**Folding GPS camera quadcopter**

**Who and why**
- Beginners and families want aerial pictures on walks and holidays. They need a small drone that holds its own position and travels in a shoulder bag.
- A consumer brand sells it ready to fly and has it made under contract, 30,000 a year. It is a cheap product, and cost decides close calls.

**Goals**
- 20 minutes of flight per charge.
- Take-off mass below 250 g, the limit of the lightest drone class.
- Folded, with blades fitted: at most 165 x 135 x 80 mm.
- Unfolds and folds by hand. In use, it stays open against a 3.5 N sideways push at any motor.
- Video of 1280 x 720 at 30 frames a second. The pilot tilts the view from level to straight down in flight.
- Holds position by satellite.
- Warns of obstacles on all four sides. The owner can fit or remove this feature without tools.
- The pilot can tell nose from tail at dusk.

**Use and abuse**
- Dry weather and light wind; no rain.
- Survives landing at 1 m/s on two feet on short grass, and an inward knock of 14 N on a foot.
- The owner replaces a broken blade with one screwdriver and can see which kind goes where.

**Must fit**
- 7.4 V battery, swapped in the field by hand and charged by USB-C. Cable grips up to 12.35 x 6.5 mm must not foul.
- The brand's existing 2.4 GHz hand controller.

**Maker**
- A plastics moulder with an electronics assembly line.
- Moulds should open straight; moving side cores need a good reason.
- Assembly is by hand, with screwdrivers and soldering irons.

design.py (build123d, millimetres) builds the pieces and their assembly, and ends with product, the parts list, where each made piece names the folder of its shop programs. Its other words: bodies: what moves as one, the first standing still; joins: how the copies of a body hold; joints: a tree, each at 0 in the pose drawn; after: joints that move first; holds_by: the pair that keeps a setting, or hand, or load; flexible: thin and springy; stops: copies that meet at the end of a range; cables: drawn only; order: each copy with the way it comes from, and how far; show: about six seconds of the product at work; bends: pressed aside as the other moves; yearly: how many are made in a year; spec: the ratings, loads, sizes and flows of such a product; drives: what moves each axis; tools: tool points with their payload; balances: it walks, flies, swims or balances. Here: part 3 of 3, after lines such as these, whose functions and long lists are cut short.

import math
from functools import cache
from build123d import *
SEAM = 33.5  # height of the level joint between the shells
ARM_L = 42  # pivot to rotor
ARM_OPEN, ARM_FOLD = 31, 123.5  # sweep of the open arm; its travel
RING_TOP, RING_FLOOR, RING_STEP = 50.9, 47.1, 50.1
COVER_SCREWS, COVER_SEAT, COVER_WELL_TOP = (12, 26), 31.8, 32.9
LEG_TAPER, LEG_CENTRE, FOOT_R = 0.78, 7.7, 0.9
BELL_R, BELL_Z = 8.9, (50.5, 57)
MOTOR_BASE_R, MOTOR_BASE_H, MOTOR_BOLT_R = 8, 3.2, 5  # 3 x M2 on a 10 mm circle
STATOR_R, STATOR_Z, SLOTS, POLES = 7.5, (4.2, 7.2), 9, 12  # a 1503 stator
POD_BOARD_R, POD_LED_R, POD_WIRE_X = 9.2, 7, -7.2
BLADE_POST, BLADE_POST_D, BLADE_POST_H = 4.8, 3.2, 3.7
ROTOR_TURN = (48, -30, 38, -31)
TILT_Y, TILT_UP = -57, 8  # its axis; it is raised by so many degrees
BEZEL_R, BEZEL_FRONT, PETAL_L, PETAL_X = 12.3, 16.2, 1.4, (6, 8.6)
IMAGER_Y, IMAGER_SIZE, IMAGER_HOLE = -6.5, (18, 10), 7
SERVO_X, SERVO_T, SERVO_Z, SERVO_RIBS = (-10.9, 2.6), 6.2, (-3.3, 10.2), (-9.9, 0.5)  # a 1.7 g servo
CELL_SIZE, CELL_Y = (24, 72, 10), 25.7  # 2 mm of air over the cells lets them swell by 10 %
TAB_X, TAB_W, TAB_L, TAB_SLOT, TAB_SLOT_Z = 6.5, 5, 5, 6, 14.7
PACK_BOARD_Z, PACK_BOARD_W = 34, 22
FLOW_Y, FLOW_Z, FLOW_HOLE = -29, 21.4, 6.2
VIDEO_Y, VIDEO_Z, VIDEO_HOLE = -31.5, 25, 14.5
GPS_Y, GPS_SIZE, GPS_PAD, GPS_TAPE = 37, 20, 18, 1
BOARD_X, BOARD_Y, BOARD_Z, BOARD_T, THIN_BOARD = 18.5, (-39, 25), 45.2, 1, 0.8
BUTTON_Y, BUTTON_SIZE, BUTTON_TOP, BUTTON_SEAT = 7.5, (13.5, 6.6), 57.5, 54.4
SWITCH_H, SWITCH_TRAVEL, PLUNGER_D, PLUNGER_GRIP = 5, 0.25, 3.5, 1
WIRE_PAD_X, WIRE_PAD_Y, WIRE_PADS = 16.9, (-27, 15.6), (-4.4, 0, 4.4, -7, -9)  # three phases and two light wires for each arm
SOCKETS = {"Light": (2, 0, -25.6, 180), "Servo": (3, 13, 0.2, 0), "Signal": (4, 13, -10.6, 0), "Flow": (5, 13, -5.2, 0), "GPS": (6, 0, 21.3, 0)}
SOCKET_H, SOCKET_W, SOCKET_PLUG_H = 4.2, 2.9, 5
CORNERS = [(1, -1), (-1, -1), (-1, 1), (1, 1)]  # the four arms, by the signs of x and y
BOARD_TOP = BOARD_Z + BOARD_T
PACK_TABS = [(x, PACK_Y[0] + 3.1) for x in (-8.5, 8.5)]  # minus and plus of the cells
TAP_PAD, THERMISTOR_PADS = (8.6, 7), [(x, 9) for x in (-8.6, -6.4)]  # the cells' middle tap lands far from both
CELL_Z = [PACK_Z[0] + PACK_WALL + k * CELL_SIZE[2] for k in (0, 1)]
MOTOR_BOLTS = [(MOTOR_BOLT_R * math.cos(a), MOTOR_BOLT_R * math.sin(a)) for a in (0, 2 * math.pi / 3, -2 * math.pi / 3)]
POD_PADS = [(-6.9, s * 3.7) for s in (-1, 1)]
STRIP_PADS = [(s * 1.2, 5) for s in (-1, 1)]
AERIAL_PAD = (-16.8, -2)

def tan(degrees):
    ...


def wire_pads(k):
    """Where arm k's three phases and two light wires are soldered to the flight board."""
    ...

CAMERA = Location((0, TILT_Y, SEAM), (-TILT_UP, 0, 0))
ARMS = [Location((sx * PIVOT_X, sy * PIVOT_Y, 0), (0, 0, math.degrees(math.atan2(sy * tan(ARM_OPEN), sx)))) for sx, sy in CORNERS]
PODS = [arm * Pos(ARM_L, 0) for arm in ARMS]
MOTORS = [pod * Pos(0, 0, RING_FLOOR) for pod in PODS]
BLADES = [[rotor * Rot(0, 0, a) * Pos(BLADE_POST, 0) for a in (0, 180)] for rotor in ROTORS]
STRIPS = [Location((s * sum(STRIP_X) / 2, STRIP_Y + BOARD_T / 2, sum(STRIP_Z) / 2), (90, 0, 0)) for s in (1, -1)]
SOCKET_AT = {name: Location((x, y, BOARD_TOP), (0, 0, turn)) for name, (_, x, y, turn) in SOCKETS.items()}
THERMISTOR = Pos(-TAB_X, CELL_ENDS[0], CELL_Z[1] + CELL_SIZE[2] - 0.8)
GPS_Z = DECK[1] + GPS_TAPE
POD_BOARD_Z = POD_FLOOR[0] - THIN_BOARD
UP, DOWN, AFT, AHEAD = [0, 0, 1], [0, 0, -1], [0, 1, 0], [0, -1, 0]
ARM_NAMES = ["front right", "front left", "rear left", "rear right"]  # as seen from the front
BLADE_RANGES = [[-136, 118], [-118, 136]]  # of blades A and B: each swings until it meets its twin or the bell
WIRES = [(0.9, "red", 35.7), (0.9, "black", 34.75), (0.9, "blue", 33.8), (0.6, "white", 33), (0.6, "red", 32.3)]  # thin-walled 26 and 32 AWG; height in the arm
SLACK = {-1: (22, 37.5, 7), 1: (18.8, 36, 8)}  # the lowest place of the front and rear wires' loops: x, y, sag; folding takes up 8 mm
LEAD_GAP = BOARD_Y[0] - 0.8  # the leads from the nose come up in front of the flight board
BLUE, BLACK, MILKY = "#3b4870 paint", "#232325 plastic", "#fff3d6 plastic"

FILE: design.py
def at(place, x=0.0, y=0.0, z=0.0):
    return [round(v, 3) for v in (place * Pos(x, y, z)).position]


def way(place, x, y, z):
    return [round(b - a, 4) for a, b in zip(at(place), at(place, x, y, z))]


def copies(name, count, first=1):
    return [f"{name}-{n}" for n in range(first, first + count)]


def of_arm(k, name, each=1):
    return copies(name, each, k * each + 1)


def blade_of(k, j):
    return f"Blade {'AB'[k % 2]}-{k // 2 * 2 + j + 1}"


def stator_of(k):
    return [*of_arm(k, "Motor base"), *of_arm(k, "Motor stator"), *of_arm(k, "Motor windings"), *of_arm(k, "Motor bearing", 2)]


def rotor_of(k):
    return [*of_arm(k, "Motor bell"), *of_arm(k, "Motor magnets"), *of_arm(k, "Motor clip")]


def parked(k):
    """The rotor's angle at which its folded blades lie back along the arm, and the blades' angles."""
    sx, sy = CORNERS[k]
    turn = (math.degrees(math.atan2(sy * tan(ARM_OPEN), sx)) + 90 - ROTOR_TURN[k]) % 360
    name = ARM_NAMES[k]
    return {f"{name} rotor": turn, f"{name} blade 1": 90, f"{name} blade 2": -90}


def arm_wire(k, n):
    """A phase or light wire: down from the pod, along the arm, round the eye, and in a slack loop over the flight board's edge into its hole."""
    (sx, sy), (d, colour, z), (px, py) = CORNERS[k], WIRES[n], wire_pads(k)[n]
    link, arm, side = f"{ARM_NAMES[k]} arm", ARMS[k], sx * sy
    x, y, top = (POD_WIRE_X, side * (n - 1) * 1.2, RING_FLOOR + 2.5) if n < 3 else (*POD_PADS[n - 3], POD_BOARD_Z)
    local = [(link, (ARM_L + x, y, top), (0, 0, -1)), (link, (ARM_L + x, y, 41), (0, 0, -1)), (link, (ARM_L - 12.5, side * 3.1, z), (-1, 0, 0)),
             (link, (COVER_SCREWS[1], side * 3.45, z), (-1, 0, 0)), (link, (COVER_SCREWS[0], side * 3.45, z), (-1, 0, 0)), (link, (0, side * 3.7, z), (-1, 0, 0)),
             (link, (-2.6, side * 2.6, z), (-1, -side, 0)), ("frame", (-14, side * 4.2, z), (-1, 0, 0))]
    loop = [["frame", [sx * 23.5, sy * 43, z - 1], [-sx * 0.4, -sy, -0.6]], ["frame", [sx * SLACK[sy][0], sy * SLACK[sy][1], z - SLACK[sy][2]], [-sx * 0.3, -sy, 0]]]
    if sy < 0:
        rise = [[[sx * 22.6, -35 + 0.4 * (py + 36), BOARD_Z - 2], UP], [[sx * 19.8, py - 0.25 * (py + 34), BOARD_TOP + 4], [-sx, 0.04 * (py + 34), 0]]]
    else:
        x, high = sx * (WIRE_PAD_X - 0.9 + 0.5 * n), BOARD_TOP + 5.6 - 0.2 * (py - 6)
        rise = [[[x + sx * 0.8, BOARD_Y[1] + 4, BOARD_Z - 3], [0, -0.15, 1]], [[x, BOARD_Y[1] - 1, high], AHEAD], *([[[x, py + 4, high], AHEAD]] if py < 18 else [])]
    end = [["frame", *p] for p in (*rise, [[px, py, BOARD_TOP], DOWN])]
    return {"d": d, "finish": f"{colour} rubber", "through": [*([b, at(arm, *p), way(arm, *w)] for b, p, w in local), *loop, *end]}


def plugged(name, lane):
    """The end of a lead that comes up in front of the flight board at x = lane, runs aft over it and drops into its plug."""
    x, y, z = at(SOCKET_AT[name], z=SOCKET_PLUG_H)
    return [[[lane, LEAD_GAP, BOARD_Z - 3], UP], [[lane, LEAD_GAP, BOARD_TOP], UP], [[lane, LEAD_GAP + 3.5, BOARD_TOP + 3.3], [0, 1, 0.25]], [[x, y - 2.2, z + 2.1], AFT], [[x, y, z], DOWN]]

def over_pack_board(start, pad, climb=0.5):
    """A thin lead from the cells' front end, up past the battery board's edge and aft to its pad."""
    s, y, top = math.copysign(1, pad[0]), PACK_TABS[0][1], PACK_BOARD_Z + BOARD_T
    return [[start, [s, -0.3, climb]], [[s * (PACK_BOARD_W / 2 + 0.7), y, top - 2], UP], [[s * 9, y + 4, top + 2.4], [-s * 0.4, 1, 0]], [[pad[0], pad[1] - 3, top + 2.4], AFT], [[*pad, top], DOWN]]


def lead(d, colour, *points):
    return {"d": d, "finish": f"{colour} rubber", "through": [p if isinstance(p[0], str) else ["frame", *p] for p in points]}


def in_camera(point, heading):
    return ["camera", at(CAMERA, *point), way(CAMERA, *heading)]


def arm_steps(k):
    return [{"put": of_arm(k, "Arm")},
            {"put": of_arm(k, "Light ring"), "from": UP, "travel": 8},
            {"put": [*stator_of(k), *rotor_of(k)], "from": UP, "travel": 10},
            {"put": of_arm(k, "Pod light board"), "from": DOWN, "travel": 18},
            {"put": of_arm(k, "Motor screw", 3), "from": DOWN, "travel": 24},
            {"put": of_arm(k, "Hinge plate"), "from": DOWN, "travel": 8},
            {"put": of_arm(k, "Arm cover with leg"), "from": DOWN, "travel": 12},
            {"put": of_arm(k, "Arm screw", 2), "from": DOWN, "travel": 10}]


def moulded(folder, material, finish, **more):
    return {"folder": folder, "material": material, "finish": finish, **more}


def bought(name, material, finish, grams, **more):
    return {"bought": name, "material": material, "finish": finish, "grams": grams, **more}


def tapped(places, z0, z1):
    return [{"male": False, "d": 2, "pitch": 0.4, "from": [x, y, z0], "to": [x, y, z1]} for x, y in places]


MOTOR = "brushless outrunner motor 1503, 2400 KV, 7.4 V, 1.5 A continuous, 5 A peak, with blade posts"
SERVO = "digital micro servo 1.7 g, 5 V, 180 deg, plastic gears, 0.03 N m, 2.5 mm spline"
SWITCH = "tactile switch 6 x 6 x 5, surface mount, 3.5 N"
BLADE_PLUG = "blade battery connector, 4 ways, 2.5 mm pitch, 2 x 10 A"
POST_TOP = BELL_Z[1] + BLADE_POST_H - RING_FLOOR
BEHIND = way(CAMERA, 0, 1, 0)
SPIN = {f"{name} rotor": 1 if k % 2 else -1 for k, name in enumerate(ARM_NAMES)}  # neighbours turn opposite ways
PARKED = {joint: value for k in range(4) for joint, value in parked(k).items()}

product = {
    "name": "Folding GPS camera quadcopter",
    "yearly": 30000,
    "pieces": {
        "Lower shell": moulded("lower_shell", "ABS", BLUE),
        "Upper shell": moulded("upper_shell", "ABS", BLUE),
        "Belly cover": moulded("belly_cover", "ABS", BLUE),
        "Power button": moulded("power_button", "ABS", BLUE),
        "Right light bar": moulded("light_bar_right", "PC", MILKY),
        "Left light bar": moulded("light_bar_left", "PC", MILKY),
        "Arm": moulded("arm", "ABS", BLUE),
        "Hinge plate": moulded("hinge_plate", "PA6", "#3b4870 plastic"),
        "Arm cover with leg": moulded("arm_cover", "ABS", BLUE),
        "Detent spring": moulded("detent_spring", "acetal (POM)", "black plastic", flexible=True),
        "Detent leaf": {"folder": "detent_leaf", "material": "stainless spring steel 301", "finish": "stainless steel", "flexible": True},
        "Light ring": moulded("light_ring", "PC", "#fbe6dc plastic"),
        "Blade A": moulded("blade_a", "PA6", "#48484a plastic"),
        "Blade B": moulded("blade_b", "PA6", "#48484a plastic"),
        "Camera front": moulded("camera_front", "ABS", BLACK),
        "Camera back": moulded("camera_back", "ABS", BLACK),
        "Tilt shaft": moulded("tilt_shaft", "acetal (POM)", "black plastic"),
        "Obstacle housing top": moulded("sensor_top", "ABS", "#515255 plastic"),
        "Obstacle housing bottom": moulded("sensor_bottom", "ABS", "#515255 plastic"),
        "Battery case bottom": moulded("pack_bottom", "ABS", BLACK),
        "Battery case top": moulded("pack_top", "ABS", BLACK, set=True),
        "Lens window": {"folder": "lens_window", "material": "PC", "finish": "clear"},
        "Cell pad": {"folder": "cell_pad", "material": "foam", "finish": "black foam"},
        "Cell shield": {"folder": "cell_shield", "material": "PC", "finish": "black plastic"},
        "GPS pad": {"folder": "gps_pad", "material": "foam", "finish": "black foam"},
        # The boards' colours are their solder masks
        "Flight board": {"folder": "flight_board", "material": "FR4", "finish": "blue plastic"},
        "Battery board": {"folder": "pack_board", "material": "FR4", "finish": "green plastic"},
        "Infrared board": {"folder": "sensor_board", "material": "FR4", "finish": "green plastic"},
        "Pod light board": {"folder": "pod_board", "material": "FR4", "finish": "white plastic"},
        "Nose light board": {"folder": "nose_board", "material": "FR4", "finish": "white plastic"},
        "Motor base": bought(MOTOR, "aluminium", "black anodised", 1.2, threads=tapped(MOTOR_BOLTS, 0, MOTOR_BASE_H)),
        "Motor stator": bought(MOTOR, "silicon steel", "dark green paint", 1.7),
        "Motor windings": bought(MOTOR, "copper", "copper", 1.1),
        "Motor bearing": bought(MOTOR, "bearing steel", "steel", 0.2),
        "Motor bell": bought(MOTOR, "steel", "chrome", 3, threads=tapped([(-BLADE_POST, 0), (BLADE_POST, 0)], POST_TOP, POST_TOP - BLADE_POST_H)),
        "Motor magnets": bought(MOTOR, "NdFeB", "nickel", 0.95),
        "Motor clip": bought(MOTOR, "spring steel", "steel", 0.02),
        "Tilt servo case": bought(SERVO, "plastic", "dark blue plastic", 1.65),
        "Tilt servo output": bought(SERVO, "acetal", "white plastic", 0.05),
        "Camera module": bought("camera module 1280 x 720, 30 frames/s, M7 lens, 3.3 V", "FR4 and plastic", "#0c0c10 plastic", 1.2),
        "Video module": bought("WiFi video transmitter module, 5 V 1.5 W", "FR4", "steel", 3.5),
        "Flow sensor": bought("optical flow and height sensor module, 3.3 V", "FR4", "black plastic", 0.8),
        "GPS module": bought("GPS module with 18 mm patch antenna and compass, 5 V", "ceramic and FR4", "#d8c3a0 plastic", 7),
        "Cell": bought("lithium polymer pouch cell 102472, 3.7 V, 1625 mAh, 25C", "lithium polymer", "aluminium", 30),
        "Cell thermistor": bought("NTC thermistor 10k, film type, with two leads", "polyimide", "#b8741a plastic", 0.01),
        "Battery plug": bought(BLADE_PLUG + ", male", "PA6 and brass", "black plastic", 0.9),
        "Battery socket": bought(BLADE_PLUG + ", female", "PA6 and brass", "grey plastic", 0.7),
        "USB socket": bought("USB-C socket, 16 contacts, surface mount", "stainless steel", "steel", 0.7),
        "Infrared emitter": bought("infrared LED 940 nm, 4.5 mm, 1.3 V, 20 mA, 0.03 W", "epoxy", "#08080a plastic", 0.15),
        "Infrared receiver": bought("infrared receiver 38 kHz, 4.7 mm dome, 3.3 V, 0.002 W", "epoxy", "#08080a plastic", 0.2),
        "Obstacle header": bought("pin header 1x4, 2.54 mm pitch, straight, 7 mm pins", "pa6 or pbt, glass-filled", "black plastic", 0.079),
        "Obstacle header pins": bought("pin header 1x4, 2.54 mm pitch, straight, 7 mm pins", "brass, gold flash", "gold", 0.175),
        "Obstacle socket": bought("pin header, female 1x4, 2.54 mm pitch, 8.5 mm high", "pbt, glass-filled", "black plastic", 0.151),
        # The leaves that grip the header's pins are inside the socket and aren't drawn
        "Obstacle socket contacts": bought("pin header, female 1x4, 2.54 mm pitch, 8.5 mm high", "phosphor bronze, gold flash", "gold", 0.019),
        "Power switch": bought(SWITCH, "PA6", "black plastic", 0.25),
        "Power switch plunger": bought(SWITCH, "acetal", "grey plastic", 0.03),
        **{f"{use} {half}": bought(f"JST SH connector pair, {ways} ways, 1 mm pitch", "PA6 and bronze", "white plastic", 0.015 * (ways + 2))
           for use, (ways, *_) in SOCKETS.items() for half in ("socket", "plug")},
        "Pivot screw": {"bought": "TAPPING 1.7x10"},
        "Nose screw": {"bought": "TAPPING 1.4x6"},
        **{f"{use} screw": {"bought": "TAPPING 1.4x5"} for use in ("Belly", "Arm", "Camera", "Obstacle")},
        **{f"{use} screw": {"bought": "TAPPING 1.4x4"} for use in ("Imager", "Board", "Video", "Flow")},
        # These two are bought with a locking patch on the thread
        "Motor screw": {"bought": "ISO7045 M2x6"},
        "Blade screw": {"bought": "ISO7045 M2x3"},
    },
    "bodies": {
        "frame": ["Lower shell-1"],
        "camera": ["Camera front-1", "Camera back-1", "Lens window-1", "Camera module-1", "Tilt servo case-1", *copies("Camera screw", 2), *copies("Imager screw", 2)],
        "button": ["Power button-1", "Power switch plunger-1"],
        **{f"{name} arm": [*of_arm(k, "Arm"), *of_arm(k, "Hinge plate"), *of_arm(k, "Arm cover with leg"), *of_arm(k, "Arm screw", 2), *of_arm(k, "Light ring"), *of_arm(k, "Pod light board"),
                           *of_arm(k, "Motor screw", 3), *stator_of(k)] for k, name in enumerate(ARM_NAMES)},
        **{f"{name} rotor": [*rotor_of(k), *of_arm(k, "Blade screw", 2)] for k, name in enumerate(ARM_NAMES)},
        **{f"{name} blade {j + 1}": [blade_of(k, j)] for k, name in enumerate(ARM_NAMES) for j in (0, 1)},
    },
    "joins": [
        ["Lens window-1", "Camera front-1", "glue"],
        ["GPS pad-1", "Lower shell-1", "glue"], ["GPS module-1", "GPS pad-1", "glue"],
        ["Cell-1", "Battery case bottom-1", "glue"], ["Cell-2", "Cell-1", "glue"],  # transfer tape over their whole faces
        *[[cushion, "Battery case bottom-1", "glue"] for cushion in copies("Cell pad", 2)], ["Cell shield-1", "Cell-2", "glue"], ["Cell thermistor-1", "Cell-2", "glue"],
        ["Tilt shaft-1", "Tilt servo output-1", "press"], ["Power button-1", "Power switch plunger-1", "press"],
        *[[board, "Lower shell-1", "glue"] for board in copies("Nose light board", 2)],  # a dab in each slot
        ["Obstacle housing bottom-1", "Upper shell-1", "snap"],  # it pulls off by hand
        *[[part, "Infrared board-1", "solder"] for part in (*copies("Infrared emitter", 4), "Infrared receiver-1", "Obstacle header pins-1")],
        *[[part, "Flight board-1", "solder"] for part in ("Battery plug-1", "Obstacle socket-1", "Obstacle socket contacts-1", "Power switch-1", *(f"{use} socket-1" for use in SOCKETS))],
        ["Battery socket-1", "Battery board-1", "solder"], ["USB socket-1", "Battery board-1", "solder"],
        ["Battery case top-1", "Battery case bottom-1", "weld"],  # ultrasonic: the top's energy director melts down into the seam
        ["Battery case bottom-1", "Belly cover-1", "snap"],  # a pinch on the pack's end lifts its latch
    ],
    "joints": [
        *[{"name": f"{name} fold", "type": "hinge", "on": "frame", "moves": f"{name} arm", "at": at(ARMS[k], z=SEAM), "axis": [0, 0, -CORNERS[k][0] * CORNERS[k][1]],
           "range": [0, ARM_FOLD], "after": parked(k), "holds_by": [f"Detent spring-{k + 1}", f"Hinge plate-{k + 1}"]} for k, name in enumerate(ARM_NAMES)],
        *[{"name": f"{name} rotor", "type": "hinge", "on": f"{name} arm", "moves": f"{name} rotor", "at": at(MOTORS[k], z=STATOR_Z[0]), "axis": UP} for k, name in enumerate(ARM_NAMES)],
        *[{"name": f"{name} blade {j + 1}", "type": "hinge", "on": f"{name} rotor", "moves": f"{name} blade {j + 1}", "at": at(BLADES[k][j], z=BELL_Z[1] + BLADE_POST_H / 2),
           "axis": UP, "range": BLADE_RANGES[k % 2], "holds_by": "load"} for k, name in enumerate(ARM_NAMES) for j in (0, 1)],  # spinning flings them out
        {"name": "camera tilt", "type": "hinge", "on": "frame", "moves": "camera", "at": [0, TILT_Y, SEAM], "axis": [1, 0, 0], "range": [TILT_UP - 90, TILT_UP + 90]},
        {"name": "power", "type": "slide", "on": "frame", "moves": "button", "at": [0, BUTTON_Y, BOARD_TOP + SWITCH_H], "axis": DOWN, "range": [0, SWITCH_TRAVEL]},
    ],
    # Each arm meets both shells at its stops; the lower one is named
    "stops": [{"joint": f"{name} fold", "at": end, "between": [f"Arm-{k + 1}", "Lower shell-1"]} for k, name in enumerate(ARM_NAMES) for end in (0, ARM_FOLD)],
    "bends": [[f"Detent spring-{n}", f"Hinge plate-{n}"] for n in range(1, 5)],  # each bends 0.5 downward, and its leaf with it
    # 2400 rpm/V gives 4 mN m an ampere: 7,860 rpm and 1.4 A in hover; 13,000 rpm, 3.8 A and 1.6 N of thrust at most.
    # The processor measures the pack and scales the pulses to 7.4 V; the power path also bears the 4.6 A a motor of a full pack unscaled.
    "drives": [
        *[{"joint": f"{name} rotor", "by": [f"Motor base-{k + 1}", f"Motor bell-{k + 1}"], "rated": 0.006, "peak": 0.015, "speed": 78000} for k, name in enumerate(ARM_NAMES)],
        {"joint": "camera tilt", "by": ["Tilt servo case-1", "Tilt servo output-1"], "rated": 0.01, "peak": 0.03, "speed": 60},
    ],
    "tools": [{"on": "Camera front-1", "at": at(CAMERA, y=-BEZEL_FRONT), "payload_kg": 0}],
    "balances": True,  # it flies; folded, its feet stand together and it leans on its belly
    # Rails: 7.4 V, 19 A at most, from two cells through 18 AWG leads, the battery board's 25 A fuse, its protection switches (a short trips them, at 70 A) and the 20 A blade connector;
    #   the cells' middle tap has a 1 A fuse of its own. 5 V, 2 A from the flight board's step-down converter, which the power button starts; 3.3 V, 0.6 A from its regulator.
    # Motors: one sensorless speed controller each on the flight board (a small processor and six MOSFETs, 5 A), three 26 AWG phases through the arm.
    #   No encoders, brakes or fans. The arms' wires are soldered from above, by colour, once the board is screwed down; silicone holds them to its edge
    # Pod and nose lights: 5 V through a diode, a 0.25 A resettable fuse and resistors, so that a chafed wire draws 1 A at most; switched on the flight board, two 32 AWG wires each.
    # Tilt servo: 5 V and a pulse, through the hollow right trunnion; its potentiometer is inside it.
    # Camera module: a lead through the same trunnion to the video module, which takes 5 V and a serial line.
    # Flow sensor: 3.3 V and I2C. GPS and compass: 5 V, serial and I2C. Obstacle module: 3.3 V and serial, through its pin header.
    # There is no stop button: each speed controller stops when its pulses stop, and pulling the battery isolates everything.
    # The power switch carries only the converter's start signal.
    # Camera, servo, video, flow and GPS leads have several cores each and are drawn as one; all but the camera's are flat
    "cables": [
        *[arm_wire(k, n) for k in range(4) for n in range(len(WIRES))],
        *[lead(0.6, colour, [at(strip, x, y), AFT], [[s * 26.5 + x / 3, -53, 36.2], AFT], [[s * 21 + x / 3, -41.3, 36.2], [-s * 0.7, 1, 0]], [[s * 11, -38 + x / 3, 36.5], [-s, 0, 0]], *plugged("Light", s * 2 + x / 3))
          for s, strip in zip((1, -1), STRIPS) for (x, y), colour in zip(STRIP_PADS, ("red", "black"))],
        lead(1.5, "yellow", in_camera((5.2, IMAGER_Y + 1.2, -3.2), (0, 1, 0)), in_camera((11, -0.6, -0.6), (1, 0, 0)), in_camera((19, -0.6, -0.6), (1, 0, 0)),
             [[25.5, -50.5, 32], AFT], [[22, -39.5, 31], [-1, 0.7, 0]], [[11.5, -36, VIDEO_Z + 2.5], [-0.3, 0, -1]], [[11.3, -36, VIDEO_Z + THIN_BOARD], DOWN]),
        lead(0.6, "orange", in_camera((SERVO_X[1], 0, 0), (1, 0, 0)), in_camera((11, 0.7, 0.7), (1, 0, 0)), in_camera((19, 0.7, 0.7), (1, 0, 0)),
             [[24, -51, 34.5], AFT], [[21.5, -40.5, 34], [-1, 1, 0]], [[16, -38.5, 35.5], [-1, 0, 0.6]], *plugged("Servo", 13.5)),
        lead(0.6, "grey", [[11.3, -29, VIDEO_Z + THIN_BOARD], UP], [[10.8, -33, 35], [0, -1, 1]], *plugged("Signal", 10.5)),
        lead(0.6, "grey", [[0, FLOW_Y + 4.5, FLOW_Z + 1.6], AFT], [[0, -22, 26], UP], [[3.5, -28.5, 33], [0.3, -1, 0.4]], *plugged("Flow", 7)),
        lead(0.6, "grey", [at(SOCKET_AT["GPS"], z=SOCKET_PLUG_H), UP], [[0, SOCKETS["GPS"][2] + 2.2, 53], AFT], [[0, 25.9, 50], DOWN], [[0, GPS_Y - GPS_SIZE / 2, GPS_Z + 2.2], [0, 0.6, -1]]),
        # Aerials: control along the left wall, video along the right gutter
        lead(0.8, "white", [[*AERIAL_PAD, BOARD_TOP], UP], [[-17.5, AERIAL_PAD[1] - 5, 51], AHEAD], [[-17.5, AERIAL_PAD[1] - 28, 51], AHEAD]),
        lead(1.1, "black", [[11.3, -26, VIDEO_Z + THIN_BOARD], UP], [[15.5, -23, 29], [1, 1, 0.6]], [[18, -15, 37], [0, 1, 0.3]], [[18, 3, 37.5], AFT]),
        # The cells' leads, 18 AWG: minus and plus to the battery board, and the link between the cells; then the thin balancing wire and the thermistor's two
        *[lead(2, colour, [[s * TAB_X, y, z + CELL_SIZE[2] / 2 + 0.15], [s * 0.6, 0, 1]], *bend, [[x, y, PACK_BOARD_Z], UP])
          for colour, s, z, bend, (x, y) in (("black", -1, CELL_Z[0], [[[-10.2, PACK_TABS[0][1] + 0.2, 26.5], UP]], PACK_TABS[0]), ("red", 1, CELL_Z[1], [], PACK_TABS[1]))],
        lead(2, "white", *[[[s * TAB_X, PACK_TABS[0][1], z + CELL_SIZE[2] / 2 + s * 0.15], [-1, 0, 0.7]] for s, z in zip((1, -1), CELL_Z)]),
        lead(0.9, "white", *over_pack_board([TAB_X + 2, PACK_TABS[1][1], CELL_Z[0] + CELL_SIZE[2] / 2 + 0.15], TAP_PAD, 1.2)),
        *[lead(0.4, "black", *over_pack_board(at(THERMISTOR, x, -0.5, -1), pad)) for x, pad in zip((-1, 0.5), THERMISTOR_PADS)],
    ],
    "order": [
        *[{"group": f"{name} arm", "steps": arm_steps(k)} for k, name in enumerate(ARM_NAMES)],
        {"group": "tilt drive", "steps": [{"put": ["Tilt servo case-1", "Tilt servo output-1"]}, {"put": ["Tilt shaft-1"], "from": [-1, 0, 0], "travel": 5}]},
        {"group": "camera", "steps": [
            {"put": ["Camera front-1"]},
            {"put": ["Lens window-1"], "from": way(CAMERA, 0, -1, 0), "travel": 6},
            {"put": ["Camera module-1"], "from": BEHIND, "travel": 16},
            {"put": copies("Imager screw", 2), "from": BEHIND, "travel": 14},
            {"put": ["@tilt drive"], "from": BEHIND, "travel": 8},
            {"put": ["Camera back-1"], "from": BEHIND, "travel": 8},
            {"put": copies("Camera screw", 2), "from": BEHIND, "travel": 20}]},
        {"group": "flight board", "steps": [
            {"put": ["Flight board-1"]},
            {"put": ["Power switch-1", "Power switch plunger-1"], "from": UP, "travel": 5},
            {"put": ["Obstacle socket-1", "Obstacle socket contacts-1"], "from": UP, "travel": 6},
            {"put": [f"{use} socket-1" for use in SOCKETS], "from": UP, "travel": 5},
            {"put": ["Battery plug-1"], "from": DOWN, "travel": 6}]},
        {"group": "infrared board", "steps": [
            {"put": ["Infrared board-1"]},
            {"put": [*copies("Infrared emitter", 4), "Infrared receiver-1"], "from": UP, "travel": 5},
            {"put": ["Obstacle header-1", "Obstacle header pins-1"], "from": DOWN, "travel": 5}]},
        {"group": "obstacle module", "steps": [
            {"put": ["Obstacle housing bottom-1"]},
            {"put": ["@infrared board"], "from": UP, "travel": 15},
            {"put": ["Obstacle housing top-1"], "from": UP, "travel": 14},
            {"put": copies("Obstacle screw", 2), "from": DOWN, "travel": 14}]},
        {"group": "battery board", "steps": [{"put": ["Battery board-1"]}, {"put": ["Battery socket-1", "USB socket-1"], "from": UP, "travel": 5}]},
        {"group": "battery", "steps": [
            {"put": ["Battery case bottom-1"]},
            *[{"put": [part], "from": UP, "travel": 22} for part in ("Cell pad-1", "Cell pad-2", "Cell-1", "Cell-2", "Cell thermistor-1", "Cell shield-1", "@battery board", "Battery case top-1")]]},
        {"put": ["Lower shell-1"]},
        {"put": ["Flow sensor-1"], "from": UP, "travel": 30},
        {"put": copies("Flow screw", 2), "from": UP, "travel": 28},
        {"put": ["Video module-1"], "from": UP, "travel": 25},
        {"put": copies("Video screw", 2), "from": UP, "travel": 28},
        {"put": ["GPS pad-1"], "from": UP, "travel": 8},
        {"put": ["GPS module-1"], "from": UP, "travel": 8},
        {"put": copies("Detent leaf", 4), "from": UP, "travel": 20},
        {"put": copies("Detent spring", 4), "from": UP, "travel": 20},
        {"put": ["@camera"], "from": UP, "travel": 35},
        {"put": copies("Nose light board", 2), "from": UP, "travel": 25},
        {"put": ["Right light bar-1", "Left light bar-1"], "from": UP, "travel": 35},
        *[{"put": [f"@{name} arm"], "from": UP, "travel": 50} for name in ARM_NAMES],
        {"put": ["@flight board"], "from": UP, "travel": 30},
        {"put": copies("Board screw", 4), "from": UP, "travel": 15},
        {"put": [f"{use} plug-1" for use in SOCKETS], "from": UP, "travel": 8},
        {"put": ["Power button-1"], "from": UP, "travel": 10},
        {"put": ["Upper shell-1"], "from": UP, "travel": 35},
        {"put": [*copies("Pivot screw", 4), *copies("Nose screw", 2)], "from": DOWN, "travel": 25},
        {"put": ["Belly cover-1"], "from": DOWN, "travel": 25},
        {"put": copies("Belly screw", 4), "from": DOWN, "travel": 12},
        {"put": ["@obstacle module"], "from": UP, "travel": 15},
        {"put": [blade_of(k, j) for k in range(4) for j in (0, 1)], "from": UP, "travel": 12},
        {"put": copies("Blade screw", 8), "from": UP, "travel": 10},
        {"put": ["@battery"], "from": AFT, "travel": 92},
    ],
    "show": [
        {"move": {"power": SWITCH_TRAVEL}, "seconds": 0.15},
        {"move": {"power": 0}, "light": True, "seconds": 0.15},
        {"move": {**{joint: 1440 * s for joint, s in SPIN.items()}, "camera tilt": TILT_UP + 90}, "seconds": 1.6, "steady": True},
        {"move": {**{joint: 2880 * s + PARKED[joint] for joint, s in SPIN.items()}, "camera tilt": 0}, "seconds": 1.6, "steady": True},
        {"move": {joint: value for joint, value in PARKED.items() if "blade" in joint}, "seconds": 0.7},
        {"move": {f"{name} fold": ARM_FOLD for name in ARM_NAMES}, "seconds": 1.2},
        {"move": {f"{name} fold": 0 for name in ARM_NAMES}, "seconds": 1},
        {"move": {joint: 0 for joint in PARKED if "blade" in joint}, "seconds": 0.5},
    ],
    "spec": {"grams": 244, "size": [None, None, 72], "volts": 7.4, "watts": 31, "run_hours": 0.38,
             "loads": [*[{"joint": f"{name} fold", "newton_metres": 0.15} for name in ARM_NAMES],  # a knock that the detent holds
                       *[{"on": bell, "newtons": 2, "way": UP} for bell in copies("Motor bell", 4)],  # full thrust in a gust
                       {"on": "Arm-1", "newtons": 14, "at": at(PODS[0], z=SEAM), "way": way(ARMS[0], 0, -1, 0)},  # a hand forces the arm against its stop
                       *[{"on": f"Arm cover with leg-{k + 1}", "newtons": 22.6, "at": at(PODS[k], LEG_CENTRE), "way": UP} for k in (1, 3)],  # a landing at 1 m/s
                       {"on": "Arm cover with leg-3", "newtons": 14, "at": at(PODS[2], LEG_CENTRE, 0, 2), "way": way(ARMS[2], -1, 0, 0)}]},  # a knock on a foot
}
